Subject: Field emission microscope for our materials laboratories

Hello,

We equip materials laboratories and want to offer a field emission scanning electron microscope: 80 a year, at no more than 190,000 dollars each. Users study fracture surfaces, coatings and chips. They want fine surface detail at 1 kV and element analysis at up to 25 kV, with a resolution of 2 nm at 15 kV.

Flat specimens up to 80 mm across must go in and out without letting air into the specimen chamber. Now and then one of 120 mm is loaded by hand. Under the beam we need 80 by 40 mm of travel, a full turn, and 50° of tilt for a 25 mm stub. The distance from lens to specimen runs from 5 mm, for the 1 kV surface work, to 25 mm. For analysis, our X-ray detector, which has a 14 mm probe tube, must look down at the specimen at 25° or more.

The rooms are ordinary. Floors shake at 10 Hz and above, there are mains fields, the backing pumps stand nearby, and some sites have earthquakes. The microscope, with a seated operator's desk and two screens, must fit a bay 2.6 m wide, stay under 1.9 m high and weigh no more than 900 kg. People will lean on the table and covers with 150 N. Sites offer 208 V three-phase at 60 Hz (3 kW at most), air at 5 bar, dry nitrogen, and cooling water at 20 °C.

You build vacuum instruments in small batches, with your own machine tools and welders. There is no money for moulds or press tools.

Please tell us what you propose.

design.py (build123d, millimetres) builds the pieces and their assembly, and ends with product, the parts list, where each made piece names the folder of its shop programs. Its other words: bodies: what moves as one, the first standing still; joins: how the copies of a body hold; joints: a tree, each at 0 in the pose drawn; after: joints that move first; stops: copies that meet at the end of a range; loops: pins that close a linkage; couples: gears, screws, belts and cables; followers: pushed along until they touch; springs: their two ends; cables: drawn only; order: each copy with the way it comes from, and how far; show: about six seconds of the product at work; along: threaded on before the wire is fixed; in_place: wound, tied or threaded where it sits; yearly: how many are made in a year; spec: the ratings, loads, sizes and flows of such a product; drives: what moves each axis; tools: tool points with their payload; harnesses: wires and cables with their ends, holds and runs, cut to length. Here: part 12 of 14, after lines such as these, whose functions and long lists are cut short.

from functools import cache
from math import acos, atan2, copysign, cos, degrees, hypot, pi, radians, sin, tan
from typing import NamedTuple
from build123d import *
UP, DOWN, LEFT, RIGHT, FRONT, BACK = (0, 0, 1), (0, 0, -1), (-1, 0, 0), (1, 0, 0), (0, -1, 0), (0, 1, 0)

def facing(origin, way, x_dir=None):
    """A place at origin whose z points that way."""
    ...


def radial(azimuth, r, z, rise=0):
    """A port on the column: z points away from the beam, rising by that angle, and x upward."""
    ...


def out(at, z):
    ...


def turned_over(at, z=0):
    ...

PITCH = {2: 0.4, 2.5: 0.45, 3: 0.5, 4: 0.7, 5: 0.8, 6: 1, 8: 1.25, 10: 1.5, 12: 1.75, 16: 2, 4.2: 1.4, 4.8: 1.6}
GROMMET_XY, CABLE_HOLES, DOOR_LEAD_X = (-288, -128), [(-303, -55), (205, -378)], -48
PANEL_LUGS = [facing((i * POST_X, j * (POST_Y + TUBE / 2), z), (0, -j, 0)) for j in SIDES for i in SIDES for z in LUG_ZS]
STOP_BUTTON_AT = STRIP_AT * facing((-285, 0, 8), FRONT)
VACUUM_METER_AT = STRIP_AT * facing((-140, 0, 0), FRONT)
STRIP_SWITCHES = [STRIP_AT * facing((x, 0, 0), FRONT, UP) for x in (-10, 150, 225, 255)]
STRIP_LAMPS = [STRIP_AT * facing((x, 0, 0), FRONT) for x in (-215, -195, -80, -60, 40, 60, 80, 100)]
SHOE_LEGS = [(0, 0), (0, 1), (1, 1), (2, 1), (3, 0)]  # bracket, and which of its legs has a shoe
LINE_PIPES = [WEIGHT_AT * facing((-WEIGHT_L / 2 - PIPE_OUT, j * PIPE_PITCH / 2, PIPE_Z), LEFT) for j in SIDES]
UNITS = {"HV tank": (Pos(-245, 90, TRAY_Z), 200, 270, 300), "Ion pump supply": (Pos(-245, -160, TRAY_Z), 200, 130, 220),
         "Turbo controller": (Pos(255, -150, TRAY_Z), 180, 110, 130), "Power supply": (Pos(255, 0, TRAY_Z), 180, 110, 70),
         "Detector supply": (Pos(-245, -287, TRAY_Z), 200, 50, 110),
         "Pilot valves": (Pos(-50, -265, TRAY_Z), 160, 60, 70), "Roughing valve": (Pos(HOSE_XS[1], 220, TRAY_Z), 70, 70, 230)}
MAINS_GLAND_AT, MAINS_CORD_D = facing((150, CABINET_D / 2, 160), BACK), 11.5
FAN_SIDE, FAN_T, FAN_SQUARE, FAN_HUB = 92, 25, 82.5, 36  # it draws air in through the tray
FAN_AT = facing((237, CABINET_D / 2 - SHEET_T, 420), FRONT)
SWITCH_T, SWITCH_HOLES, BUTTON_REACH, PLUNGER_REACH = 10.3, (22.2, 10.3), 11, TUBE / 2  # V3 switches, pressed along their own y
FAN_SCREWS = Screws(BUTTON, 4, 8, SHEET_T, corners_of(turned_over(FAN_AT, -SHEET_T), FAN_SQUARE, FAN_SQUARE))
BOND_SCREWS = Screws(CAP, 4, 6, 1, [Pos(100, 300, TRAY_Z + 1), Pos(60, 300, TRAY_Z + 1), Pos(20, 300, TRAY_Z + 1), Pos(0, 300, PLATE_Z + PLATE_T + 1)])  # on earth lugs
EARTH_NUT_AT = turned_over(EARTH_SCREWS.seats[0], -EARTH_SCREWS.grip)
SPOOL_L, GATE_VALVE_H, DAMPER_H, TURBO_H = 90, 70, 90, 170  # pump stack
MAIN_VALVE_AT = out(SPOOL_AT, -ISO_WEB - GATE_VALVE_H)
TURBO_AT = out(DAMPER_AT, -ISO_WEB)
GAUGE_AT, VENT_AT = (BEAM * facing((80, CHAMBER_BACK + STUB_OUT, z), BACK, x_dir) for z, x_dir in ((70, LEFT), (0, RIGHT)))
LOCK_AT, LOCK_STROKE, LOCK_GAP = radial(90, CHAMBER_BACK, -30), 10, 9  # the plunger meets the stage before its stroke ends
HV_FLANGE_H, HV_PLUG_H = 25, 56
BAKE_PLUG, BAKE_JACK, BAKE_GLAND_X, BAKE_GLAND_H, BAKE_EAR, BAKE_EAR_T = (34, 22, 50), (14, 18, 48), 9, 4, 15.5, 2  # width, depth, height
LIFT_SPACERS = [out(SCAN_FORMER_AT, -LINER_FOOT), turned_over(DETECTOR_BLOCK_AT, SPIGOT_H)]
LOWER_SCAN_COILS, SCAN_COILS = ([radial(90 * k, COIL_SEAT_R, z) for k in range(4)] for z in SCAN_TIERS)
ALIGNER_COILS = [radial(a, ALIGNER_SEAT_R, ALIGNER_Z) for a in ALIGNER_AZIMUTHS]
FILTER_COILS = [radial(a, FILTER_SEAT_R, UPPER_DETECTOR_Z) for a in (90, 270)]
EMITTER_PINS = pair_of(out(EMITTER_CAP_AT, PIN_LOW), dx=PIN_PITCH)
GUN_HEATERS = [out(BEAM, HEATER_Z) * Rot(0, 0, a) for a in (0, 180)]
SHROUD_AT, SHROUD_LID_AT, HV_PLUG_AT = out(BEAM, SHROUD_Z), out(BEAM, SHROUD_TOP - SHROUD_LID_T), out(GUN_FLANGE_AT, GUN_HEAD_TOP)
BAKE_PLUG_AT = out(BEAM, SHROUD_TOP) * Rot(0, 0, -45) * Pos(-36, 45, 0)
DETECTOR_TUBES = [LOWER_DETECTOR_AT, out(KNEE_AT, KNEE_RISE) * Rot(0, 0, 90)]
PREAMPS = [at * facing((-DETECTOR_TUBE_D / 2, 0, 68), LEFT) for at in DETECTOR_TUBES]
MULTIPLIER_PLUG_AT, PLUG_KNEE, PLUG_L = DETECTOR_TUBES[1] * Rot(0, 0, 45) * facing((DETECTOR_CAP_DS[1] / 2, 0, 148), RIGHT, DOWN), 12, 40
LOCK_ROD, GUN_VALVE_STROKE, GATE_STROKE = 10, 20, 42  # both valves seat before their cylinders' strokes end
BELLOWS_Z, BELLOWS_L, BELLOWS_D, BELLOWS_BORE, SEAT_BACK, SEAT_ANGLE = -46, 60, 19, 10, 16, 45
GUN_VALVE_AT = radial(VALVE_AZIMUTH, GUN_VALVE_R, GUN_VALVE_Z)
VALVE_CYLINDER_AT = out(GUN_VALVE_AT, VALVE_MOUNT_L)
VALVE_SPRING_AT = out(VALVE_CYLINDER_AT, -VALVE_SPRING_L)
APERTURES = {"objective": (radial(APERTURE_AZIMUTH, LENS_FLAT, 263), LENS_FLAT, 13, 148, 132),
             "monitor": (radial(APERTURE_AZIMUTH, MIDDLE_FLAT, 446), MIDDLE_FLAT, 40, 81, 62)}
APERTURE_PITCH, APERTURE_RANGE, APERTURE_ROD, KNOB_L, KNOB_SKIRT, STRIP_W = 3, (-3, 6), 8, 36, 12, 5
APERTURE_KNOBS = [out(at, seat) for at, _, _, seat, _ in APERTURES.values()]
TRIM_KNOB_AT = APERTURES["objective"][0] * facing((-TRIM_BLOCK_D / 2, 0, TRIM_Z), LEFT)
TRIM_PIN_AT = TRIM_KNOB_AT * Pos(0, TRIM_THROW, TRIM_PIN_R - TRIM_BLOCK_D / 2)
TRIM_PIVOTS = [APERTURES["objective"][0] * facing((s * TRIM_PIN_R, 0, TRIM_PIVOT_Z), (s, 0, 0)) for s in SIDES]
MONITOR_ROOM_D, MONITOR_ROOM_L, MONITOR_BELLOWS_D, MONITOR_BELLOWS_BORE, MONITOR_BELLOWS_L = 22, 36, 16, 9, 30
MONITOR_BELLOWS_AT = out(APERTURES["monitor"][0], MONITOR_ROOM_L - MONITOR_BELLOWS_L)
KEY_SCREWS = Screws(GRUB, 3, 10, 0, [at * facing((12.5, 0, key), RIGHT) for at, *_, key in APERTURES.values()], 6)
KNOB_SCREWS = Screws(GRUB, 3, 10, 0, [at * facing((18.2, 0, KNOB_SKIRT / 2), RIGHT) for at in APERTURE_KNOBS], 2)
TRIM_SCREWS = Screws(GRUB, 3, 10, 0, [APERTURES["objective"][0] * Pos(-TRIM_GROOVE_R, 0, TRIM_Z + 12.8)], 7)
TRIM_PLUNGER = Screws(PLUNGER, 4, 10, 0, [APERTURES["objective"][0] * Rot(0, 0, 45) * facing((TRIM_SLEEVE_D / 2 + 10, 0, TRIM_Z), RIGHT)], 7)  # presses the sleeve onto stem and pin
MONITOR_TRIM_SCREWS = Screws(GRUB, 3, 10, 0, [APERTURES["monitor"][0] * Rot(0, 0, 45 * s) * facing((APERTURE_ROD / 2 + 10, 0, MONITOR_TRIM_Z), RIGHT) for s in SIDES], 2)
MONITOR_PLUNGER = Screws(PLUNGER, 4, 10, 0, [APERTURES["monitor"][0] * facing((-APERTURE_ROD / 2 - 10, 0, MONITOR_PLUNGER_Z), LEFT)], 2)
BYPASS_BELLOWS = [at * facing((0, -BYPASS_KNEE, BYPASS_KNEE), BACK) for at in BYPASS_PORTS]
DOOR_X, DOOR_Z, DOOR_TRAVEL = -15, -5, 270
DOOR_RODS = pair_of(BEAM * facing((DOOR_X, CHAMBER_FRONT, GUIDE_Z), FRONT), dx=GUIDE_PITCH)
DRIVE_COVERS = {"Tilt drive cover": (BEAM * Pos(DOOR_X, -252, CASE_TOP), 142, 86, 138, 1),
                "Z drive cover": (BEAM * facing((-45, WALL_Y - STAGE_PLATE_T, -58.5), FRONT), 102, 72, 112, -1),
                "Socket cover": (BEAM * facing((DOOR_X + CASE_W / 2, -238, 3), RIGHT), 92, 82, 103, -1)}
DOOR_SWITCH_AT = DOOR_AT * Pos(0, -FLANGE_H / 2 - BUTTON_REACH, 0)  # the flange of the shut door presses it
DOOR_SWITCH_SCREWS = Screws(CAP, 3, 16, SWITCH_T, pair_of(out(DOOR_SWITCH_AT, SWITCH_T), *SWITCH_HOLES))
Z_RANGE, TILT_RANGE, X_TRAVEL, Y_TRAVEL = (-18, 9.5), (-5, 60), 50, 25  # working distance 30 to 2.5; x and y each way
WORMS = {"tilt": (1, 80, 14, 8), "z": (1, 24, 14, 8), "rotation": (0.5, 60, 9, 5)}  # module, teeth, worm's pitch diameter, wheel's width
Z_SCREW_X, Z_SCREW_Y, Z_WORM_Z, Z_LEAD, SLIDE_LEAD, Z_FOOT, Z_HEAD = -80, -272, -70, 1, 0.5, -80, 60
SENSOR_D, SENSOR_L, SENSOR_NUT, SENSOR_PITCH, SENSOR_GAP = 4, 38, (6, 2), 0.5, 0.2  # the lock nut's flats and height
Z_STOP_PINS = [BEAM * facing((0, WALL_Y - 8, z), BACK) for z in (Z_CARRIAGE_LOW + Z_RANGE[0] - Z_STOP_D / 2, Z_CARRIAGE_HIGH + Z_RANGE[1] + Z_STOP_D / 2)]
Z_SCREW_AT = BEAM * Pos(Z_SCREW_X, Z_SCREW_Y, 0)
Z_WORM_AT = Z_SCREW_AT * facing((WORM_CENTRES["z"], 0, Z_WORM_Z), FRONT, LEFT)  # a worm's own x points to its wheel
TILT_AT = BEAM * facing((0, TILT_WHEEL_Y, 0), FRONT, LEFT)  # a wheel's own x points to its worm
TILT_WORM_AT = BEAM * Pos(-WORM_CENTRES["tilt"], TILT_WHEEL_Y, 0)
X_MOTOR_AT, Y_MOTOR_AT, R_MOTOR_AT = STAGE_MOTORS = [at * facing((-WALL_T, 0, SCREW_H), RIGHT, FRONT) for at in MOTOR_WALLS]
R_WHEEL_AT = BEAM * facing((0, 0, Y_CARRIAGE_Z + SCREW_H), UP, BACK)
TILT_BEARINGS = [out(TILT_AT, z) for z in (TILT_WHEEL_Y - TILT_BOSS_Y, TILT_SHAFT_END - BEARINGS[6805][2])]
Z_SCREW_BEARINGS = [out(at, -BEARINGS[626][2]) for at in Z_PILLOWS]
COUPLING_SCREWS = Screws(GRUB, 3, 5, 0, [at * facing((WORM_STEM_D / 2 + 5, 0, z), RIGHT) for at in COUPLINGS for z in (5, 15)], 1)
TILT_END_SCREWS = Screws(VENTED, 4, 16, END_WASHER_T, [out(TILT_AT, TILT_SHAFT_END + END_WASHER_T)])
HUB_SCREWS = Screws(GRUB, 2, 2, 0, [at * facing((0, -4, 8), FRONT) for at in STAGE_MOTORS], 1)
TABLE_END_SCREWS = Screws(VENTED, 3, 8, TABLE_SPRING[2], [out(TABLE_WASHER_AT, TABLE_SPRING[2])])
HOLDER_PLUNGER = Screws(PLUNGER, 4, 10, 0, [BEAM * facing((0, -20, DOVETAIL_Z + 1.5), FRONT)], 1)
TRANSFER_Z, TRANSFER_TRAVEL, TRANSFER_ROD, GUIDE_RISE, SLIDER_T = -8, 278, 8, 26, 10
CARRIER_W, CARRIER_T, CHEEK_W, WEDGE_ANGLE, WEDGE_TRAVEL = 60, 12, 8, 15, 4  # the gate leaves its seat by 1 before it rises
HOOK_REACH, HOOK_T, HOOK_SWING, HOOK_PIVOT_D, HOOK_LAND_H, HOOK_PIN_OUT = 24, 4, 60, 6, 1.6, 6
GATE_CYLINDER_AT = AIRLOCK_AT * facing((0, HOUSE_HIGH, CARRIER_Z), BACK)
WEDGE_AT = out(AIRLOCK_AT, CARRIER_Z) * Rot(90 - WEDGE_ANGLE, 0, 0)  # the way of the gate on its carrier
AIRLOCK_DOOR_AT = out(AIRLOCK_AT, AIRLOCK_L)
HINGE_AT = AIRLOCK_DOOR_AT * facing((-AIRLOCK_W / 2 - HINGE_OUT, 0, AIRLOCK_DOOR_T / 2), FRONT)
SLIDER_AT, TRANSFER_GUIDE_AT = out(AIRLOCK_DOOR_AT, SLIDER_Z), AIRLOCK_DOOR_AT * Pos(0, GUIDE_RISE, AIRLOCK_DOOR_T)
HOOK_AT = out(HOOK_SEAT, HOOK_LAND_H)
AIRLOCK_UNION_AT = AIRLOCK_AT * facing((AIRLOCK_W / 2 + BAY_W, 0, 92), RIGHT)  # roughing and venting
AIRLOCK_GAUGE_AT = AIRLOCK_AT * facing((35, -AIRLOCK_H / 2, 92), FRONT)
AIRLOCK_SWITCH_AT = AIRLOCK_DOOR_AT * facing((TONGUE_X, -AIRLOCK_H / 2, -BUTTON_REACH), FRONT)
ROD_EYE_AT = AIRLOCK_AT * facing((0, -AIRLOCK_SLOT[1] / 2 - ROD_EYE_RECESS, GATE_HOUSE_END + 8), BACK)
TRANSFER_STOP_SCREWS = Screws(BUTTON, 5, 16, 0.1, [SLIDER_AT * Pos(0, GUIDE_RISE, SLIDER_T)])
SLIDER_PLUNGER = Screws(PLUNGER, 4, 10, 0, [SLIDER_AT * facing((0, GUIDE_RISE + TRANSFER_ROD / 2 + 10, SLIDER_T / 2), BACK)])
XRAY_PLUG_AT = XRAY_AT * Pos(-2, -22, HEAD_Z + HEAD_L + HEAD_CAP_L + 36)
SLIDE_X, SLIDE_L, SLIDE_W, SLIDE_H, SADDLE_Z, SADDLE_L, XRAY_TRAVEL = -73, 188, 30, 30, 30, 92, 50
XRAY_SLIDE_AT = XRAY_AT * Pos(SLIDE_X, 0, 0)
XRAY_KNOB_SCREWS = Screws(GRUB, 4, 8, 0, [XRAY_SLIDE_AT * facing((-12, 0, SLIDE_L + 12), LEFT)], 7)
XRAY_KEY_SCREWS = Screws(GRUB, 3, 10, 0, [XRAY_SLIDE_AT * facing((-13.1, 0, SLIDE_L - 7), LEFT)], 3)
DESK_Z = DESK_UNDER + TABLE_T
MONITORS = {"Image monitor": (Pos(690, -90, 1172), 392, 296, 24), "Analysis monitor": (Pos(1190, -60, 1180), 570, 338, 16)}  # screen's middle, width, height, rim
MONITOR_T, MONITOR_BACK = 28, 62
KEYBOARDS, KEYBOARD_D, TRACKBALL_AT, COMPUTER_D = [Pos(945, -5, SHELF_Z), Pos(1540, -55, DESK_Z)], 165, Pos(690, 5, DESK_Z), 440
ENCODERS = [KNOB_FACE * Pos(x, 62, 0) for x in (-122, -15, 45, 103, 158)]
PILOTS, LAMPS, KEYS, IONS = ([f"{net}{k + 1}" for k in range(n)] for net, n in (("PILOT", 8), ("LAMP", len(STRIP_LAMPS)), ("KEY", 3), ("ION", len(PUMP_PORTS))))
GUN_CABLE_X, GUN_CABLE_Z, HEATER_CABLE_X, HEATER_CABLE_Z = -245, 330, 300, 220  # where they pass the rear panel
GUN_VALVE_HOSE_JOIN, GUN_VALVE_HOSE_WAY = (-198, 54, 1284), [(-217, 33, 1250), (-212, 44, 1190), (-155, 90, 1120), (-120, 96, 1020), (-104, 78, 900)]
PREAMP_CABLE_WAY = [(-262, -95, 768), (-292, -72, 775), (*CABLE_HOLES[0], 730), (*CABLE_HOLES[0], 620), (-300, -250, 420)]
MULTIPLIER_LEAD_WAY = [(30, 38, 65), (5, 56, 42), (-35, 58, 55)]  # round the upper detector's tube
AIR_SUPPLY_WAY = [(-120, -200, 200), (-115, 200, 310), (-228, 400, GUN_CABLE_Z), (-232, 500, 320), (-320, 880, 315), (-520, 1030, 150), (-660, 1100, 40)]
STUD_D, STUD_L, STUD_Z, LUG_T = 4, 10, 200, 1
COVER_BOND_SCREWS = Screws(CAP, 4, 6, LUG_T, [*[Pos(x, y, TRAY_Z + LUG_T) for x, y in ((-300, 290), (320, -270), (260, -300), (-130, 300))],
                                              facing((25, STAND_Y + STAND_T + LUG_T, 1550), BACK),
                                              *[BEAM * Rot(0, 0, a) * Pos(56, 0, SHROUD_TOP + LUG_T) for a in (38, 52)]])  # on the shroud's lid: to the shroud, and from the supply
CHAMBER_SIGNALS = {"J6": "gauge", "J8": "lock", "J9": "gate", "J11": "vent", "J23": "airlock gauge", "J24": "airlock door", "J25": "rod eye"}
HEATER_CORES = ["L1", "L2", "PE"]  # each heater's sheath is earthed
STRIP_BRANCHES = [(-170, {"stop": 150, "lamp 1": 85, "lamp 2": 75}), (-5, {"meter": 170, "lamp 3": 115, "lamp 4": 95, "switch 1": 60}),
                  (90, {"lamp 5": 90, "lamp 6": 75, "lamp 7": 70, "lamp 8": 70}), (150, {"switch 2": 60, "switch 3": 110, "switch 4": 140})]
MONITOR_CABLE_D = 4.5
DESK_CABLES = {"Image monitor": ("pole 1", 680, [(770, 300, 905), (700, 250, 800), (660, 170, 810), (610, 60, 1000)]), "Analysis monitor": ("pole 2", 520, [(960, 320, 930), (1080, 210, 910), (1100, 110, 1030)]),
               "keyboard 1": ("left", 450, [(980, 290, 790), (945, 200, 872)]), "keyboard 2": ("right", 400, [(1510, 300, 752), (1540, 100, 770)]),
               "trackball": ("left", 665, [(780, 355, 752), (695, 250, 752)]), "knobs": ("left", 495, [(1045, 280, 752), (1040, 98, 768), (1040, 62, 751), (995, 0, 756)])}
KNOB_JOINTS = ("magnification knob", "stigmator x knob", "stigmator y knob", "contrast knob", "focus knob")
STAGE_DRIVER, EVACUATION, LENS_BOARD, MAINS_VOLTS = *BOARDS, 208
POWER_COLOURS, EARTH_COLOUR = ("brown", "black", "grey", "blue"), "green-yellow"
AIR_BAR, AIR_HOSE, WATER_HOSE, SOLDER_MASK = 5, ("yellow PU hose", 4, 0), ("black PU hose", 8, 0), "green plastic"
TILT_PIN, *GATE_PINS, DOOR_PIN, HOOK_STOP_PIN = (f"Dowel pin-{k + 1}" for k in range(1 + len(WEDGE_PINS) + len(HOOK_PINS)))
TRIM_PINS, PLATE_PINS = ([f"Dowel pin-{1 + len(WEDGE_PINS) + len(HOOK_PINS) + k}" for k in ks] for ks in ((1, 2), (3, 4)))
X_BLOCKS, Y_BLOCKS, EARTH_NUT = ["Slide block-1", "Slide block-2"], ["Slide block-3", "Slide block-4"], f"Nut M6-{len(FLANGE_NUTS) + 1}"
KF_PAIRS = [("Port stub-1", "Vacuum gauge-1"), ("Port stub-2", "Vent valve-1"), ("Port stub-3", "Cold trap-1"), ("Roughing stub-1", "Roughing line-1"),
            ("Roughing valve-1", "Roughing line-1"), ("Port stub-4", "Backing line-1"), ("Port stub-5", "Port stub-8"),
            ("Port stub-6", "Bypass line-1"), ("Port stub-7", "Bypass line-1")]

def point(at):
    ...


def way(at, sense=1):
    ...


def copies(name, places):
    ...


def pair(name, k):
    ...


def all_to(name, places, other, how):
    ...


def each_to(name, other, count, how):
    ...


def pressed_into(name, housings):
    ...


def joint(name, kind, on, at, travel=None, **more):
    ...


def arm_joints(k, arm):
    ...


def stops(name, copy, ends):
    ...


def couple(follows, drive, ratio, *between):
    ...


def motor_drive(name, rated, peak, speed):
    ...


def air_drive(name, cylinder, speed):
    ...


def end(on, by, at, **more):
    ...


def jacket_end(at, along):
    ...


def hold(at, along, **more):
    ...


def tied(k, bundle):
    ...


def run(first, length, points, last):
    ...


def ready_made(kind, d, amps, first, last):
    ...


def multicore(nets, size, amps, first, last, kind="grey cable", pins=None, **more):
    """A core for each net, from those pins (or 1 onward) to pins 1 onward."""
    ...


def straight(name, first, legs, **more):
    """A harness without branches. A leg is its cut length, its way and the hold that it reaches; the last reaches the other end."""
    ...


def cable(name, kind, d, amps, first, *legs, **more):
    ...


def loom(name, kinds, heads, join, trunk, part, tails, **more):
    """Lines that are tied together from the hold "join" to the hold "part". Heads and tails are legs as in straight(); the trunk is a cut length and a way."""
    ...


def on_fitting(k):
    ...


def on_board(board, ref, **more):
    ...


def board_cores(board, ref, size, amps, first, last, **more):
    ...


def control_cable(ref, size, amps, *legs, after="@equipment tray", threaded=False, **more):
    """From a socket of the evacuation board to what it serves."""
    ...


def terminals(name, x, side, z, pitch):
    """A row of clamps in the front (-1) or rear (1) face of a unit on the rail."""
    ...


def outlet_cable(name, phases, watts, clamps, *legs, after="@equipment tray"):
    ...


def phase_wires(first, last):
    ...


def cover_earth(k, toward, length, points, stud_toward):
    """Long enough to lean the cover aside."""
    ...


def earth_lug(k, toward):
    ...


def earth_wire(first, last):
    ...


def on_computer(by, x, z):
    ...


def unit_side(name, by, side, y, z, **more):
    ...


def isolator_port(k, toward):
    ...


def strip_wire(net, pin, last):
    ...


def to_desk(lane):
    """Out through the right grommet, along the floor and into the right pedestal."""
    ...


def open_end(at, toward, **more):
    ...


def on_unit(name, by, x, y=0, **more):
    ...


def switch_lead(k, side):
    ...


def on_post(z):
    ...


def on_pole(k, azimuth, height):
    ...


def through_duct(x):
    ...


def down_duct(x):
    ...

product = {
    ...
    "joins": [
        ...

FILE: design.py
        *all_to("Lower scan coil", LOWER_SCAN_COILS, "Scan former-1", "glue"), *all_to("Aligner coil", ALIGNER_COILS, "Middle chamber-1", "glue"),
        *all_to("Filter coil", FILTER_COILS, "Detector block-1", "glue"), *each_to("Filter core", "Filter coil", 2, "glue"), ["Gallery lid-1", "Detector block-1", "braze"],
        *all_to("Lift spacer", LIFT_SPACERS, "Liner tube-1", "press"), *all_to("Lift spacer", LIFT_SPACERS, "Lift tube-1", "press"),
        ["Condenser coil-1", "Lens body-1", "glue"], ["Pole plate-1", "Lens body-1", "press"],
        ["Condenser coil-2", "Condenser yoke-1", "glue"], ["Pole plate-2", "Condenser yoke-1", "press"],
        ["Condenser liner-1", "Pole plate-2", "weld"], ["Condenser liner-1", "Condenser yoke-1", "weld"],
        ["Column shield-1", "Objective shield-1", "weld"], ["Column band-1", "Column shield-1", "glue"],
        # Necks: TIG welds from the inside; bellows: laser weld; gun: furnace brazes
        ["Valve neck-1", "Valve block-1", "weld"], ["Port neck-1", "Valve block-1", "weld"], ["Port neck-2", "Middle chamber-1", "weld"],
        ["Gun neck-1", "Gun chamber-1", "weld"], ["Valve bellows-1", "Valve mount-1", "weld"],
        ["Gun bellows-1", "Gun head-1", "weld"], ["Gun bellows-1", "Gun flange-1", "weld"],
        ["Insulator sleeve-1", "Gun head-1", "braze"], ["Gun insulator-1", "Insulator sleeve-1", "braze"],
        ["Emitter cap-1", "Gun insulator-1", "braze"], ["Pin insulator-1", "Emitter cap-1", "braze"],
        *all_to("Emitter pin", EMITTER_PINS, "Pin insulator-1", "braze"),
        ["Valve seat-1", "Valve block-1", "braze"], ["Heater feedthrough-1", "Gun chamber-1", "weld"], ["Anode heater-1", "Heater feedthrough-1", "weld"],
        *all_to("Gun heater", GUN_HEATERS, "Gun chamber-1", "clamp"),
        ["Filter electrode-1", "Filter feedthrough-1", "weld"],
        ["Monitor insulator-1", "Monitor aperture rod-1", "braze"], ["Monitor strip holder-1", "Monitor insulator-1", "braze"],
        ["Monitor bellows-1", "Monitor aperture body-1", "braze"], ["Monitor feedthrough-1", "Monitor aperture body-1", "weld"],
        # Light guides: the ferrule and the bend are cemented on
        *each_to("Scintillator ring", "Light guide", 2, "glue"), ["Light bend-1", "Light guide-2", "glue"],
        *each_to("Collector bush", "Detector flange", 2, "press"), *each_to("Collector sleeve", "Collector bush", 2, "press"),
        # Ion pumps: TIG welds
        *[[f"Port neck-{k + 2}", f"Pump front-{k}", "weld"] for k in (1, 2, 3)], *each_to("Pump front", "Pump body", 3, "weld"),
        *each_to("Pump lid", "Pump body", 3, "weld"), *each_to("Pump feedthrough", "Pump body", 3, "weld"),
        *each_to("Pump feedthrough", "Pump anode", 3, "press"), *each_to("Bypass stub", "Pump body", 3, "weld"), ["Port stub-6", "Chamber-1", "weld"],
        *[[copy, "Bypass manifold-1", "weld"] for copy in (*copies("Bypass bellows", BYPASS_BELLOWS), "Manifold cap-1", "Port stub-7")],
        *[[f"{piece}-{k + 1}", f"{other}-{k // 2 + 1}", how] for k in range(6) for piece, other, how in
          (("Anode standoff", "Pump lid", "weld"), ("Anode standoff", "Pump anode", "weld"), ("Pump magnet", "Pump yoke", "magnet"))],
        ["Hood lid-1", "Hood-1", "weld"], ["Cable bridge-1", "Hood lid-1", "weld"],
        # Stage
        *[[f"{name} plate-1", f"{name}-1", "weld"] for name in DRIVE_COVERS],
        *all_to("Z stop pin", Z_STOP_PINS, "Stage plate-1", "press"), ["Z nut-1", "Z carriage-1", "press"], ["Z wheel-1", "Z lead screw-1", "press"],
        ["Slide nut-1", "X carriage-1", "press"], ["Slide nut-2", "Y carriage-1", "press"], ["Rotation wheel-1", "Rotary table-1", "press"],
        *pressed_into("Small bearing", [*["Z motor mount-1"] * 2, "Z carriage-1"]), ["Small bearing ring-4", "Tilt worm-1", "press"],
        *all_to("Z bearing ring", Z_SCREW_BEARINGS, "Z lead screw-1", "press"),
        *all_to("Tilt bearing", TILT_BEARINGS, "Z carriage-1", "press"),
        *[[bearing, "Y carriage-1", "press"] for bearing in pair("Small bearing", 3)], ["Table flag-1", "Rotary table-1", "press"],
        *[[f"Motor can-{k}", f"Vacuum motor-{k}", "glue"] for k in (1, 2, 3)],
        *pressed_into("End bearing", ["Lock wall-1", "End wall-1", "End wall-2"]),
        ["Airlock hinge pin-1", "Airlock body-1", "press"], ["X ray knob cap-1", "X ray knob-1", "snap"],
        *[[pin, "Gate carrier-1", "press"] for pin in GATE_PINS], ["Hook pivot-1", "Airlock body-1", "press"],
        [DOOR_PIN, "Airlock door-1", "press"], [HOOK_STOP_PIN, "Airlock body-1", "press"], [TILT_PIN, "Tilt wheel-1", "press"],
        *[[pin, "Objective aperture body-1", "press"] for pin in TRIM_PINS], *[[pin, "Stage case-1", "press"] for pin in PLATE_PINS],
        # Retaining compound, and a push-in collet
        *all_to("Door rod", DOOR_RODS, "Chamber-1", "glue"), ["Transfer guide-1", "Airlock door-1", "glue"],
        ["Flow switch-1", "Water union-2", "snap"],

        # Thread lock on the screws that serve as keys, that turn or that shake
        *[[screw, seat, "glue"] for screws, seats in (
            (KEY_SCREWS, ["Aperture sleeve-1", "Monitor aperture body-1"]), (KNOB_SCREWS, pair("Aperture knob", 1)),
            (MONITOR_TRIM_SCREWS, ["Monitor aperture body-1"] * 2), (MONITOR_PLUNGER, ["Monitor aperture body-1"]),
            (TRIM_SCREWS, ["Objective aperture body-1"]), (TRIM_PLUNGER, ["Objective aperture body-1"]), (XRAY_KEY_SCREWS, ["X ray slide-1"]),
            (XRAY_KNOB_SCREWS, ["X ray knob-1"]), (HOLDER_PLUNGER, ["Rotary table-1"]), (SLIDER_PLUNGER, ["Transfer slider-1"]),
            (TILT_END_SCREWS, ["Tilt shaft-1"]), (TABLE_END_SCREWS, ["Rotary table-1"]), (COUPLING_SCREWS, sorted(pair("Slip clutch", 1) * 2)),
            (HUB_SCREWS, ["X lead screw-1", "Y lead screw-1", "Rotation worm-1"]), (FAN_SCREWS, ["Cabinet fan-1"] * 4))
          for screw, seat in zip(screws.copies, seats)],
        ["Transfer knob-1", "Transfer rod-1", "glue"],
        ["Airlock door seal-1", "Airlock body-1", "press"],
        ["Seat seal-1", "Valve seat-1", "press"],  # both are stretched onto the grooves' inner walls
        ["Door seal-1", "Stage case-1", "snap"],  # it is pushed past the narrow mouth of its dovetail
        ["Slot seal-2", "Airlock gate-1", "glue"],  # the gate's ring passes the slot out of sight, and is bonded into its groove
        # Panels: stud and spot welds; the panel parts hold by their own nuts and clips
        *[[lug, "Front panel-1" if k < 4 else "Rear panel-1", "weld"] for k, lug in enumerate(copies("Panel lug", PANEL_LUGS))],
        ["Switch strip-1", "Front panel-1", "weld"], ["Vacuum meter-1", "Switch strip-1", "snap"],
        *all_to("Strip switch", STRIP_SWITCHES, "Switch strip-1", "snap"), *all_to("Strip lamp", STRIP_LAMPS, "Switch strip-1", "snap"),
        ["Grommet-1", "Table top-1", "press"], ["Grommet-2", "Rear panel-1", "press"], ["Grommet-3", "Rear panel-1", "press"],
        *[[f"Bracket shoe-{k}", f"Floor bracket-{bracket + 1}", "weld"] for k, (bracket, _) in enumerate(SHOE_LEGS, 1)],
        # Pump lines
        *all_to("Line pipe", LINE_PIPES, "Line weight-1", "glue"), ["Port stub-4", "Line pipe-1", "weld"], ["Port stub-5", "Line pipe-2", "weld"],
        *[[f"KF clamp-{k}", flange, "clamp"] for k, flanges in enumerate(KF_PAIRS, 1) for flange in flanges],
        ["Backing hose-1", "Port stub-8", "press"], ["Foreline hose-1", "Turbo pump-1", "press"], ["Foreline hose-1", "Line pipe-1", "press"],
        ["Roughing hose-1", "Roughing valve-1", "press"], ["Roughing hose-1", "Line pipe-2", "press"],
        # Desk
        *each_to("Pedestal side", "Pedestal", 2, "weld"), *[[f"Pedestal plate-{k + 1}", f"Pedestal-{k // 2 + 1}", "weld"] for k in range(4)],
        *[[f"Pedestal plinth-{k + 1}", f"Pedestal plate-{k // 2 * 2 + 1}", "weld"] for k in range(4)],
        ["Thermal pad-1", "Heat sink-1", "glue"], ["Knob fascia-1", "Knob panel-1", "glue"], *all_to("Encoder", ENCODERS, "Knob board-1", "solder"),
        ["Computer-1", "Pedestal plate-3", "rests"], ["Keyboard-1", "Shelf-1", "rests"],
        *[[copy, "Desk top-1", "rests"] for copy in ("Keyboard-2", "Knob panel-1", "Trackball-1", "Mouse-1")],
    ],
    "joints": [
        joint("gun valve", "slide", "frame", GUN_VALVE_AT, (-GUN_VALVE_STROKE, 0)),
        joint("trim knob", "hinge", "frame", TRIM_KNOB_AT),
        joint("aperture trim", "hinge", "frame", TRIM_PIVOTS[0], holds_by=[TRIM_PLUNGER.copies[0], "Aperture sleeve-1"]),
        *[joint(f"{name} aperture", "slide", on, at, APERTURE_RANGE) for on, (name, (at, *_)) in zip(("aperture trim", "frame"), APERTURES.items())],
        *[joint(f"{name} knob", "hinge", on, at) for on, name, at in zip(("aperture trim", "frame"), APERTURES, APERTURE_KNOBS)],
        joint("door", "slide", "frame", DOOR_RODS[0], (0, DOOR_TRAVEL)),
        joint("z", "slide", "door", Z_SCREW_AT, Z_RANGE),
        joint("tilt", "hinge", "z", TILT_AT, TILT_RANGE),
        joint("x", "slide", "tilt", X_MOTOR_AT, (-X_TRAVEL, X_TRAVEL)),
        joint("y", "slide", "x", Y_MOTOR_AT, (-Y_TRAVEL, Y_TRAVEL)),
        joint("rotation", "hinge", "y", R_WHEEL_AT),
        joint("z screw", "hinge", "door", Z_SCREW_AT),
        joint("z worm", "hinge", "door", Z_WORM_AT),
        joint("tilt worm", "hinge", "z", TILT_WORM_AT),
        joint("x screw", "hinge", "tilt", X_MOTOR_AT),
        joint("y screw", "hinge", "x", Y_MOTOR_AT),
        joint("rotation worm", "hinge", "y", R_MOTOR_AT),
        joint("stage lock", "slide", "frame", LOCK_AT, (-LOCK_STROKE, 0)),
        joint("gate", "slide", "frame", GATE_CYLINDER_AT, (0, GATE_STROKE)),
        joint("gate wedge", "slide", "gate", WEDGE_AT, (0, WEDGE_TRAVEL)),
        joint("airlock hook", "hinge", "frame", HOOK_AT, (0, HOOK_SWING), holds_by="hand"),
        joint("airlock door", "hinge", "frame", HINGE_AT, (0, 90), holds_by="hand", after={"airlock hook": HOOK_SWING}),
        joint("transfer rod", "slide", "airlock door", turned_over(AIRLOCK_DOOR_AT), (0, TRANSFER_TRAVEL), after={"gate": GATE_STROKE},
              holds_by=[SLIDER_PLUNGER.copies[0], "Transfer guide-1"]),  # its last 7 are screwed into the holder, which then goes with it
        joint("transfer key", "hinge", "transfer rod", SLIDER_AT),
        joint("x-ray detector", "slide", "frame", XRAY_SLIDE_AT, (0, XRAY_TRAVEL)),
        joint("x-ray knob", "hinge", "frame", XRAY_SLIDE_AT),
        *[joint(name, "hinge", "frame", at, holds_by=[f"Encoder-{k}", f"Encoder shaft-{k}"]) for k, (name, at) in enumerate(zip(KNOB_JOINTS, ENCODERS), 1)],
        *arm_joints(1, "image"), *arm_joints(2, "analysis"),
    ],
    "stops": [
        *stops("gun valve", "Valve cylinder rod-1", {0: "Valve cylinder-1"}), *stops("gun valve", "Valve stem-1", {-GUN_VALVE_STROKE: "Valve seat-1"}),
        *[stop for k, name in enumerate(APERTURES, 1)
          for stop in stops(f"{name} aperture", f"{name.title()} aperture rod-1", dict.fromkeys(APERTURE_RANGE, KEY_SCREWS.copies[k - 1]))],
        *stops("door", "Stage case-1", {0: "Chamber-1"}), *stops("door", "Door shoe-1", {DOOR_TRAVEL: "Stop bar-1"}),
        *stops("z", "Z carriage-1", dict(zip(Z_RANGE, copies("Z stop pin", Z_STOP_PINS)))),
        *stops("tilt", TILT_PIN, dict.fromkeys(TILT_RANGE, "Z carriage-1")),
        *stops("x", "X carriage-1", {-X_TRAVEL: "Motor wall-1", X_TRAVEL: "Lock wall-1"}),
        *stops("y", "Y carriage-1", {-Y_TRAVEL: "Motor wall-2", Y_TRAVEL: "End wall-1"}),
        *stops("stage lock", "Lock cylinder rod-1", {-LOCK_STROKE: "Lock cylinder-1", 0: "Lock cylinder-1"}),
        *stops("gate", "Gate carrier-1", {0: "Airlock body-1", GATE_STROKE: "Airlock body-1"}),
        *stops("gate wedge", "Airlock gate-1", {0: GATE_PINS[0], WEDGE_TRAVEL: GATE_PINS[0]}),
        *stops("airlock hook", "Airlock hook-1", {0: DOOR_PIN, HOOK_SWING: HOOK_STOP_PIN}),
        *stops("airlock door", "Airlock door-1", {0: "Airlock body-1", 90: "Airlock body-1"}),
        *stops("transfer rod", "Transfer slider-1", {0: TRANSFER_STOP_SCREWS.copies[0], TRANSFER_TRAVEL: "Airlock door-1"}),
        *stops("x-ray detector", "X ray saddle-1", {0: "X ray slide-1", XRAY_TRAVEL: "X ray slide-1"}),
    ],
    "loops": [{"between": ["aperture trim", "trim knob"], "type": "slot", "at": point(out(TRIM_PIN_AT, 1)), "axis": way(TRIM_PIN_AT), "along": way(APERTURES["objective"][0])}],
    "couples": [
        *[couple(f"{name} knob", f"{name} aperture", -360 / PITCH[6], f"Aperture knob-{k}", f"{name.title()} aperture rod-1") for k, name in enumerate(APERTURES, 1)],
        couple("z screw", "z", -360 / Z_LEAD, "Z lead screw-1", "Z nut-1"),
        couple("z worm", "z screw", WORMS["z"][1], "Z worm-1", "Z wheel-1"),
        couple("tilt worm", "tilt", WORMS["tilt"][1], "Tilt worm-1", "Tilt wheel-1"),
        *[couple(f"{axis} screw", axis, -360 / SLIDE_LEAD, f"{axis.upper()} lead screw-1", f"{nut}-{k}") for k, axis in enumerate("xy", 1) for nut in ("Slide nut", "Floating nut")],
        couple("rotation worm", "rotation", WORMS["rotation"][1], "Rotation worm-1", "Rotation wheel-1"),
        couple("x-ray knob", "x-ray detector", -360 / PITCH[8], "X ray lead screw-1", "X ray saddle-1"),
    ],
    "followers": [{"joint": "gate wedge", "between": ["Airlock gate-1", "Airlock body-1"], "toward": 1}],
    "springs": [{"copy": "Valve bellows-1", "from": ["frame", point(out(GUN_VALVE_AT, BELLOWS_Z + BELLOWS_L))], "to": ["gun valve", point(out(GUN_VALVE_AT, BELLOWS_Z))]},
                {"copy": "Valve spring-1", "from": ["frame", point(VALVE_CYLINDER_AT)], "to": ["gun valve", point(VALVE_SPRING_AT)]},
                {"copy": "Monitor bellows-1", "from": ["frame", point(out(MONITOR_BELLOWS_AT, MONITOR_BELLOWS_L))], "to": ["monitor aperture", point(MONITOR_BELLOWS_AT)]}],
    "drives": [
        air_drive("gun valve", "Valve cylinder", 60),
        # Worms pass 30% and lead screws 10 to 15% of the motors' work; all hold their load when the current is off
        motor_drive("z", 400, 600, 0.5), motor_drive("tilt", 5, 8, 10),
        motor_drive("x", 20, 28, 5), motor_drive("y", 20, 28, 5), motor_drive("rotation", 0.2, 0.3, 45),
        air_drive("gate", "Gate cylinder", 50), air_drive("stage lock", "Lock cylinder", 20),
    ],
    "harnesses": [
        # Mains 208 V, three phases, 20 A: cord, breaker, contactor, distribution block. Its outlets, fused at 6.3 A, feed the 24 V 20 A supply,
        # the turbo controller, the ion pump supply, the computer and the bake relay with the heaters.
        # The cord comes from the power distribution box, which stands apart and has the lockable isolator.
        # Control 24 V 0.6 A, taken ahead of the contactor: stop button, start switch beside the holding contact, contactor coil. A stop cuts all drives.
        # 24 V 20 A: the evacuation board fuses it for stage driver (5 A), lens board (10 A), anode heater (4 A) and, while the door switch holds
        # its relay, gun supply (4 A) and detector supply (1.5 A). It works pilot valves, vent valve, bake relay, pumps, lamps and meter, reads gauge,
        # strip switches and cylinder switches, and passes the computer's commands from USB to the RS-485 bus.
        # The switches of both side panels and the hood lie in series, ahead of the door switch, the ion pumps' enable and the bake relay's coil. The fan always runs.
        # The gate opens only while the airlock's gauge reads under 10 Pa and its door is shut; it shuts only while the eye sees neither rod nor holder.
        # The stage driver runs the five motors, and reads their encoders, the five home sensors, the upper limit and the touch alarm.
        # The lens board sets the currents of the three lenses, the scan coils, the stigmator and the aligner, and reads the beam monitor. Without water, or over 50 C, the lenses go off.
        # Air at 5 bar: the pilot valves feed gun valve, gate, stage lock, main valve and the three roughing valves; their manifold feeds the isolators.
        # Water, 1 l/min: from the chiller, which stands apart, round the gallery in the detector block and back.
        {"name": "Mains cord", "after": "@rear panel",
         "ends": {"wall": open_end((260, 1000, 6), FRONT), "jacket": jacket_end((150, 340, 160), FRONT),
                  "breaker": terminals("Main breaker", 0, 1, 30, 18), "earth": earth_lug(0, RIGHT)},
         "holds": {"gland": hold(point(out(MAINS_GLAND_AT, 8)), FRONT, by="Mains gland-1")},
         "runs": [run("wall", 630, [(180, 700, 8), (150, 540, 140)], "gland"), ["gland", 119, "jacket"],
                  {"via": ["jacket", 95, "breaker"], "cover": "sleeve"}, ["jacket", 120, "earth"]],
         "cables": [multicore(["L1", "L2", "L3", "PE"], 4, 8, "wall", "jacket", "black rubber cable", d=MAINS_CORD_D)],
         "wires": [*phase_wires("jacket", "breaker"), ["PE", "jacket.4", "earth.1", f"4 mm2 {EARTH_COLOUR}"]]},
        {"name": "Contactor feed", "after": "@equipment tray",
         "ends": {"breaker": terminals("Main breaker", 0, -1, 15, 18), "contactor": terminals("Main contactor", 0, -1, 15, 12)},
         "runs": [run("breaker", 140, [(190, 105, 140)], "contactor")], "wires": phase_wires("breaker", "contactor")},
        straight("Control feed", terminals("Main breaker", 9, -1, 35, 18), [(80, [(180, 122, 160)], terminals("Control supply", 0, -1, 30, 7))], after="@equipment tray",
                 wires=[[f"L{k + 1}", f"a.{k}", f"b.{k}", f"2.5 mm2 {POWER_COLOURS[k]}", 0.1] for k in (1, 2)]),
        straight("Distribution feed", terminals("Main contactor", 0, 1, 30, 12), [(120, [(255, 290, 153)], terminals("Terminal block", 0, 1, 30, 10))],
                 wires=phase_wires("a", "b"), after="@equipment tray"),
        straight("Distribution earth", earth_lug(1, BACK), [(280, [(120, 345, 128), (250, 290, 128)], terminals("Terminal block", -22, 1, 12, 10))],
                 wires=[earth_wire("a", "b")], after="@equipment tray"),
        straight("Column earth", earth_lug(2, LEFT), [(675, [(-60, 290, 200), (-70, 260, 600), (-30, 245, 665)], earth_lug(3, FRONT))],
                 wires=[earth_wire("a", "b")], after=BOND_SCREWS.copies[3]),
        cover_earth(0, LEFT, 300, [(-350, 290, 150), (-375, 275, 250), (-400, 255, 262)], UP),
        cover_earth(1, RIGHT, 280, [(365, -275, 150), (378, -270, 250), (400, -255, 262)], UP),
        cover_earth(2, FRONT, 310, [(258, -355, 150), (250, -400, 250), (243, -430, 262)], UP),
        cover_earth(3, BACK, 310, [(-128, 355, 150), (-115, 400, 250), (-104, 430, 262)], UP),
        cover_earth(4, DOWN, 270, [(25, 345, 1500), (25, 385, 1540), (25, 405, 1605)], FRONT),
        cover_earth(5, way(radial(38, 1, 0)), 80, [(76, -24, 1574), (66, -18, 1560)], UP),
        straight("Shroud lid earth", end("Heater socket-1", "lead", BAKE_PLUG_AT * facing((10, BAKE_PLUG[1] / 2 - 1, 8), BACK)),
                 [(45, [(31, -12, 1582)], end(COVER_BOND_SCREWS.copies[6], "ring M4", facing(out(COVER_BOND_SCREWS.seats[6], -LUG_T / 2).position, BACK), row=list(UP)))],
                 wires=[["PE", "a.1", "b.1", f"1 mm2 PTFE {EARTH_COLOUR}"]]),
        straight("Room earth", earth_lug(3, BACK), [(560, [(-20, 400, 670), (-70, 465, 660), (-370, 462, 690)],
                                                     end(EARTH_NUT, "ring M6", facing(out(EARTH_NUT_AT, 5.2).position, DOWN), row=list(BACK)))],
                 wires=[earth_wire("a", "b")], after="@table"),
        outlet_cable("Power supply", (1, 2), 540, (0, -1, 15), (100, [], end("Power supply-1", "ferrule", UNITS["Power supply"][0] * facing((31, 55, 20), BACK), row=list(RIGHT), pitch=7))),
        outlet_cable("Turbo controller", (2, 3), 250, (20, -1, 15), (445, [(330, 95, 170), (340, 0, 290), (320, -110, 350)], on_unit("Turbo controller", "C13", 60))),
        outlet_cable("Ion pump supply", (2, 3), 100, (-20, -1, 15), (295, [(245, 88, 130), (160, 80, 128), (142, 20, 128)], tied(12, 6.2)),
                     (270, [(0, -20, 128), (-50, -90, 140)], unit_side("Ion pump supply", "C13", 1, 30, 30))),
        outlet_cable("Computer", (1, 2), 300, (20, 1, 12), (2040, to_desk(10), on_computer("C13", 45, 80)), after="Computer-1"),
        outlet_cable("Bake relay", (3, 1), 600, (0, -1, 34), (160, [(305, 95, 185)], terminals("Bake relay", 0, -1, 45, 6.2))),
        straight("24 V", unit_side("Power supply", "ferrule", -1, 10, 35, pitch=8), [(110, [], on_board(EVACUATION, "J1"))], after="@equipment tray",
                 wires=[["+24V_IN", "a.1", "b.1", "4 mm2 red", 17], ["GND", "a.2", "b.2", "4 mm2 blue", 17]]),
        cable("Turbo pump", "black pump cable", 7, 5, on_unit("Turbo controller", "M12 power", -40),
              (240, [(170, -190, 350), (135, -205, 290)], end("Turbo pump-1", "M12 power", out(TURBO_AT * facing((0, 0, 32 - TURBO_H), (1, -1, 0), UP), 70))), after="Turbo pump-1"),
        control_cable("J3", 0.14, 0.2, (270, [(-58, -20, 190), (-20, -140, 160)], end("Pilot valves-1", "D-sub 15", UNITS["Pilot valves"][0] * facing((35, 30, 30), BACK)))),
        control_cable("J5", 0.14, 0.02, (285, [(-85, 50, 200), (-70, -80, 205)], unit_side("Ion pump supply", "D-sub 9", 1, 30, 80))),
        control_cable("J12", 0.25, 0.02, (410, [(70, 125, 215), (300, 110, 225)], terminals("Bake relay", 0, -1, 57, 6.2))),
        control_cable("J13", 0.14, 0.02, (355, [(80, 100, 200), (105, -110, 175)], unit_side("Turbo controller", "D-sub 9", -1, 0, 45))),
        control_cable("J14", 0.5, 0.6, (435, [(20, -20, 200), (-100, -200, 225), (-95, -280, 230)], unit_side("Detector supply", "Micro-Fit 2x2", 1, 0, 95))),
        control_cable("J15", 0.75, 2.5, (235, [(10, 30, 215)], unit_side("HV tank", "Micro-Fit 2x2", 1, -55, 100))),
        straight("Stage driver", on_board(EVACUATION, "J17"), [(325, [(72, -20, 190), (72, -200, 190)], on_board(STAGE_DRIVER, "J1"))],
                 cables=[board_cores(EVACUATION, "J17", 0.75, 3, "a", "b")], after="@equipment tray"),
        control_cable("J10", 0.14, 0.02, (790, [(-30, 110, 230), (-105, -20, 330), (-90, -200, 450), (-55, -345, 590)], tied(16, 3)),
                      (235, [(DOOR_LEAD_X, y, z) for y, z in ((-360, 677), (-268, 674), (-251, 700), (-249, 730))], end("Door switch-1", "lead", DOOR_SWITCH_AT * facing((-14, 3, 2.5), LEFT))),
                      d=3, after=DOOR_SWITCH_SCREWS.copies[0]),
        control_cable("J19", 0.14, 0.1, (390, [(-112, 90, 150), (-120, 0, 127), (-135, -68, 126)], tied(25, 3)), (115, [(-370, -100, 128)], switch_lead(1, -1)), d=3, after="Cover switch-1"),
        control_cable("J20", 0.14, 0.1, (340, [(125, 35, 170), (135, -20, 150), (150, -75, 127)], tied(26, 3)), (110, [(370, -100, 128)], switch_lead(2, 1)), d=3, after="Cover switch-2"),
        control_cable("J21", 0.14, 0.1, (1200, [(-70, 130, 400), *down_duct(-2)[::-1], (-2, 108, 800), (-2, 135, 850), (40, 300, 850)], on_post(900)),
                      (184, [], on_post(1080)), (215, [], tied(28, 3)), (275, [], tied(29, 3)), (95, [], switch_lead(3, 1)), d=3, after="@ion pumps", threaded=True),
        control_cable("J22", 0.25, 0.13, (470, [(90, 130, 260), (50, 290, 420)], tied(27, 3.5)),
                      (290, [(100, 330, 575), (200, 420, 560)], end("Cabinet fan-1", "lead", FAN_AT * facing((-30, FAN_SIDE / 2, 20), BACK))), d=3.5, after="@rear panel"),
        control_cable("J7", 0.25, 0.02, (885, [(-60, 140, 400), *down_duct(-8)[::-1], (-70, 80, 775)], tied(19, 4)),
                      (400, [(-112, 84, 1030), (-160, 68, 1130)], end("Valve cylinder-1", "lead", VALVE_CYLINDER_AT * facing((-20, 0, 20), LEFT))),
                      after="Air fitting-6", threaded=True),
        {"name": "Chamber signals", "after": "Vent valve-1",
         "ends": {**{ref: on_board(EVACUATION, ref) for ref in CHAMBER_SIGNALS},
                  "gauge": end("Vacuum gauge-1", "M8 3", GAUGE_AT * facing((-27, 0, 100), LEFT)), "vent": end("Vent valve-1", "lead", VENT_AT * facing((16, 0, 80), RIGHT)),
                  "lock": end("Lock cylinder-1", "lead", LOCK_AT * facing((-20, 0, 20), LEFT)), "gate": end("Gate cylinder-1", "lead", GATE_CYLINDER_AT * facing((20, 10, 38), RIGHT)),
                  "airlock gauge": end("Airlock gauge-1", "lead", AIRLOCK_GAUGE_AT * facing((15, 0, 50), RIGHT)),
                  "airlock door": end("Door switch-2", "lead", AIRLOCK_SWITCH_AT * facing((14, -3, SWITCH_T / 2), RIGHT)),
                  "rod eye": end("Rod eye-1", "lead", turned_over(ROD_EYE_AT, -SENSOR_L))},
         "holds": {"board": hold((45, 125, 250), UP), "plate": tied(15, 11), "duct": hold((8, 100, 775), (0, -0.8, 0.6)), "airlock": hold((255, 25, 765), (0.5, -0.87, 0))},
         "runs": [*[[ref, length, "board"] for ref, length in zip(CHAMBER_SIGNALS, (170, 145, 135, 115, 180, 185, 165))],
                  {"via": [*run("board", 455, [(100, 90, 500), (100, 75, 610)], "plate"), 305, [70, 205, 650], [15, 195, 725], [8, 135, 752], "duct"], "cover": "ties"},
                  run("duct", 355, [(40, 75, 800), (150, 110, 860), (180, 170, 920)], "gauge"), run("duct", 270, [(45, 80, 795), (135, 115, 845), (135, 160, 870)], "vent"),
                  ["duct", 80, "lock"], run("duct", 510, [(60, 72, 760), (170, 72, 760), (205, 20, 820), (205, 5, 950), (205, -15, 985)], "gate"),
                  {"via": run("duct", 300, [(60, 80, 748), (200, 80, 748)], "airlock"), "cover": "ties"}, ["airlock", 75, "airlock gauge"],
                  run("airlock", 170, [(312, -35, 810)], "airlock door"), run("airlock", 155, [(247, -65, 775)], "rod eye")],
         "cables": [board_cores(EVACUATION, ref, 0.14, 0.15, ref, load) for ref, load in CHAMBER_SIGNALS.items()]},
        {"name": "Switch strip", "after": "@front panel",
         "ends": {"board": on_board(EVACUATION, "J4"), "jacket": jacket_end((42, -384, 490), UP), "rail": jacket_end((190, 90, 195), RIGHT),
                  "control jacket": jacket_end((42, -384, 470), UP), "control": terminals("Control supply", 0, -1, 46, 7), "contactor": terminals("Main contactor", 0, -1, 55, 10),
                  "stop": end("Stop button-1", "ferrule", turned_over(STOP_BUTTON_AT, -40), pitch=10), "meter": end("Vacuum meter-1", "JST XH 3", turned_over(VACUUM_METER_AT, -35)),
                  **{f"switch {k}": end(f"Strip switch-{k}", "spade 4.8", turned_over(at, -17), row=list(UP), pitch=9) for k, at in enumerate(STRIP_SWITCHES, 1)},
                  **{f"lamp {k}": end(f"Strip lamp-{k}", "solder", turned_over(at, -14), pitch=2.5) for k, at in enumerate(STRIP_LAMPS, 1)}},
         "holds": {"tray": tied(10, 8), "front": tied(11, 8), "beam": tied(14, 8),
                   **{f"branch {k}": hold((x, -388, 600), RIGHT) for k, (x, _) in enumerate(STRIP_BRANCHES, 1)}},
         "runs": [["control", 75, "rail"], ["contactor", 85, "rail"], run("rail", 350, [(130, 30, 185), (55, -110, 135)], "tray"),
                  {"via": [*run("board", 260, [(-15, -10, 175), (35, -110, 135)], "tray"), 135, "front", 388, [42, -385, 200], "control jacket"], "cover": "ties"},
                  ["control jacket", 20, "jacket", 25, "beam"], ["beam", 105, "branch 2", 170, "branch 1"], ["beam", 105, "branch 3", 65, "branch 4"],
                  *[[f"branch {k}", length, part] for k, (_, parts) in enumerate(STRIP_BRANCHES, 1) for part, length in parts.items()]],
         "cables": [board_cores(EVACUATION, "J4", 0.14, 0.05, "board", "jacket"), multicore(["CONTROL", "RUN", "HOLD"], 0.5, 0.25, "rail", "control jacket")],
         "wires": [*[strip_wire(net, k, f"lamp {k}.2") for k, net in enumerate(LAMPS, 1)], strip_wire("+24V", 9, "lamp 1.1"),
                   *[["+24V", f"lamp {k}.1", f"lamp {k + 1}.1", "AWG24 red", 0.05] for k in range(1, len(LAMPS))],
                   *[strip_wire(net, k + 8, f"switch {k}.2") for k, net in enumerate(KEYS, 2)], strip_wire("+24V", 13, "switch 2.1"),
                   *[["+24V", f"switch {k}.1", f"switch {k + 1}.1", "AWG24 red", 0.01] for k in (2, 3)],
                   strip_wire("+24V", 14, "meter.1"), strip_wire("GND", 15, "meter.2"), strip_wire("METER", 16, "meter.3"),
                   *[[net, first, last, "AWG20 orange", 0.25] for net, first, last in (
                       ("CONTROL", "control.1", "rail.1"), ("RUN", "contactor.3", "rail.2"), ("HOLD", "contactor.4", "rail.3"), ("HOLD", "contactor.2", "rail.3"),
                       ("CONTROL_0V", "contactor.1", "control.2"), ("CONTROL", "control jacket.1", "stop.1"), ("RUN", "stop.2", "switch 1.1"),
                       ("RUN", "control jacket.2", "switch 1.1"), ("HOLD", "control jacket.3", "switch 1.2"))]]},
        {"name": "Desk", "after": "Shelf-1",
         "ends": {**{f"{name} plug": on_computer("USB-C" if "monitor" in name else "USB-A", 22 * k - 55, 330) for k, name in enumerate(DESK_CABLES)},
                  **{name: end(f"{name}-1", "USB-C", at * facing((-90, MONITOR_BACK, 45 - height / 2), BACK)) for name, (at, _, height, _) in MONITORS.items()},
                  **{f"keyboard {k}": end(f"Keyboard-{k}", "lead", at * facing((0, KEYBOARD_D / 2, 8), BACK)) for k, at in enumerate(KEYBOARDS, 1)},
                  "trackball": end("Trackball-1", "lead", TRACKBALL_AT * facing((-10, 85, 8), BACK)), "knobs": on_board("Knob board", "J1", fitted_in_place=True)},
         "holds": {"pedestal": hold((1672, 395, 520), UP), "right": hold((1560, 390, DESK_Z + 8), LEFT), "left": hold((1120, 380, DESK_Z + 8), LEFT),
                   "pole 1": on_pole(1, 135, 110), "pole 2": on_pole(2, 0, 110)},
         "runs": [*[[f"{name} plug", 205, "pedestal"] for name in DESK_CABLES],
                  {"via": [*run("pedestal", 380, [(1672, 395, DESK_Z), (1640, 395, DESK_Z + 35)], "right"), 455, "left"], "cover": "ties"},
                  run("left", 425, [(900, 385, DESK_Z + 10), (835, 345, DESK_Z + 30)], "pole 1"), ["left", 285, "pole 2"],
                  *[run(branch, length, points, name) for name, (branch, length, points) in DESK_CABLES.items()]],
         "cables": [ready_made("black USB cable", *((MONITOR_CABLE_D, 1.5) if name in MONITORS else (3.5, 0.1)), f"{name} plug", name) for name in DESK_CABLES]},

        cable("Gun", "grey 30 kV gun cable", 18, 3, end("Gun head-1", "mould", out(HV_PLUG_AT, HV_PLUG_H), drawn="HV plug-1"),
              (598, [(0, -72, 1668), (-8, -10, 1692), (-50, 200, 1672)], tied(5, 18)), (1190, [(-80, 580, 1560), (-10, 520, 950)], tied(7, 18)),
              (710, [(-40, 520, 430), (-190, 580, 345), (GUN_CABLE_X, 480, GUN_CABLE_Z)], end("HV tank-1", "M23", facing((GUN_CABLE_X, 225, GUN_CABLE_Z), BACK)))),
        straight("Gun heater", end("Heater socket-1", "mould", BAKE_PLUG_AT * Pos(BAKE_GLAND_X, 0, BAKE_PLUG[2] + BAKE_GLAND_H)), [
              (572, [(15, -33, 1668), (14, 10, 1714), (0, 70, 1728), (-30, 230, 1675)], tied(6, 7)), (1185, [(-50, 550, 1580), (70, 490, 950)], tied(8, 7)),
              (780, [(190, 520, 400), (HEATER_CABLE_X, 510, 240), (HEATER_CABLE_X, 400, HEATER_CABLE_Z)], terminals("Bake relay", 0, 1, 45, 6.2))],
              cables=[multicore(HEATER_CORES, 1, 3, "a", "b", "grey heater cable", d=7)]),
        cable("X-ray", "black detector cable", 8, 1, end("X ray detector cap-1", "mould", XRAY_PLUG_AT),
              (680, [(-402, 50, 1098), (-410, 150, 1025), (-390, 260, 915), (-330, 380, 800), (-275, 400, 765)], tied(9, 8)),
              (1010, [(-260, 220, 735), (-250, 105, 735), (-150, 85, 735), *through_duct(-50)], open_end((-50, 500, 560), UP))),  # to the pulse processor, which stands apart
        cable("Air supply", "white PU hose", 8, 0, end("Pilot valves-1", "fitting", UNITS["Pilot valves"][0] * facing((-40, 30, 45), BACK)),
              (1750, AIR_SUPPLY_WAY, open_end((-750, 1120, 4), RIGHT))),  # from the compressor, which stands apart
        {"name": "Gun valve air", "after": "Air fitting-6",
         "ends": {**{f"valve {k}": on_fitting(k) for k in (1, 2)},
                  **{f"pilot {k}": on_unit("Pilot valves", "fitting", -60, 45 - 30 * k) for k in (1, 2)}},
         "holds": {"cover": hold(GUN_VALVE_HOSE_JOIN, (-0.6, -0.8, 0)), "chamber": tied(18, 7), "tray": hold((-108, -170, 380), FRONT)},
         "runs": [*[leg for k in (1, 2) for leg in ([f"valve {k}", 45, "cover"], ["tray", 235, f"pilot {k}"])],
                  {"via": run("cover", 492, GUN_VALVE_HOSE_WAY, "chamber"), "cover": "ties"},
                  {"via": run("chamber", 810, [(-92, 82, 775), *down_duct(-66)], "tray"), "cover": "ties"}],
         "cables": [ready_made(*AIR_HOSE, f"pilot {k}", f"valve {k}") for k in (1, 2)]},
        loom("Gate air", [AIR_HOSE] * 2, [(90, [], on_fitting(3)), (145, [(222, 6, 995)], on_fitting(4))], hold((220, 14, 915), DOWN),
             (1190, [(220, 18, 800), (178, 89, 742), (92, 104, 745), *down_duct(69), (115, -100, 450)]), hold((25, -245, 280), (-0.3, -0.4, -0.85)),
             [(103, [], on_unit("Pilot valves", "fitting", 50, y)) for y in (15, -15)], after="Air fitting-6"),
        loom("Lock air", [AIR_HOSE] * 2, [(138, [(-10, y, 920), (-34, y - 2, 890)], on_fitting(k)) for k, y in ((5, 78), (6, 100))], tied(30, 7),
             (930, [(-28, 82, 780), *down_duct(-22), (-127, -100, 450)]), hold((-85, -245, 280), (0.2, -0.4, -0.9)),
             [(98, [], on_unit("Pilot valves", "fitting", -20, y)) for y in (15, -15)], after="Air fitting-6"),
        cable("Main valve air", *AIR_HOSE, on_unit("Pilot valves", "fitting", -40, 15),
              (680, [(-95, -200, 300), (-95, 180, 480)], end("Main valve-1", "fitting", MAIN_VALVE_AT * facing((-30, 315, GATE_VALVE_H / 2), LEFT))), after="Turbo pump-1"),
        loom("Roughing air", [AIR_HOSE] * 3, [(length, [], on_unit("Pilot valves", "fitting", x, 15)) for x, length in ((0, 105), (15, 95), (30, 80))],
             hold((15, -215, 245), (0.85, 0.5, 0)), (405, [(100, -155, 238), (105, 40, 295)]), hold((90, 115, 311), (-0.2, 1, 0)),
             [(78, [], end("Roughing valve-1", "fitting", UNITS["Roughing valve"][0] * facing((x, -35, 190), FRONT))) for x in (-4, 10, 24)], after="Turbo pump-1"),
        cable("Isolator air 1", "white PU hose", 4, 0, on_unit("Pilot valves", "fitting", -40, -15), (475, [(-110, -295, 450)], isolator_port(1, RIGHT)), after="Floating plate-1"),
        *[cable(f"Isolator air {last}", "white PU hose", 4, 0, isolator_port(first, toward), (545, [], isolator_port(last, [-v for v in toward])), after="Floating plate-1")
          for first, last, toward in ((1, 2, BACK), (2, 4, RIGHT), (4, 3, FRONT))],
        cable("Airlock roughing", "white PTFE hose", 8, 0, end("Airlock union-1", "fitting", out(AIRLOCK_UNION_AT, 30)),
              (885, [(272, 82, 845), (200, 105, 775), (90, 95, 770), *down_duct(46)], on_unit("Roughing valve", "fitting", 0)), after="Air fitting-6"),
        cable("Lower preamplifier", "grey signal cable", 6, 0.1, end("Preamplifier-1", "lead", out(PREAMPS[0], 82)),
              (740, PREAMP_CABLE_WAY, on_unit("Detector supply", "push-pull", -55))),
        cable("Upper preamplifier", "grey signal cable", 6, 0.1, end("Preamplifier-2", "lead", out(PREAMPS[1], 82)),
              (345, [(150, 55, 1100), (112, 72, 1010)], tied(24, 6)),
              (1260, [(85, 88, 778), *down_duct(46), (125, -60, 420), (-150, -270, 400)], on_unit("Detector supply", "push-pull", 10))),
        cable("Multiplier supply", "grey 2 kV lead", 3, 0.001, end("Multiplier plug-1", "mould", MULTIPLIER_PLUG_AT * facing((PLUG_L, 0, PLUG_KNEE), RIGHT)),
              (190, [point(DETECTOR_TUBES[1] * Pos(*p)) for p in MULTIPLIER_LEAD_WAY], end("Preamplifier-2", "lead", PREAMPS[1] * facing((23, 0, 25), RIGHT)))),
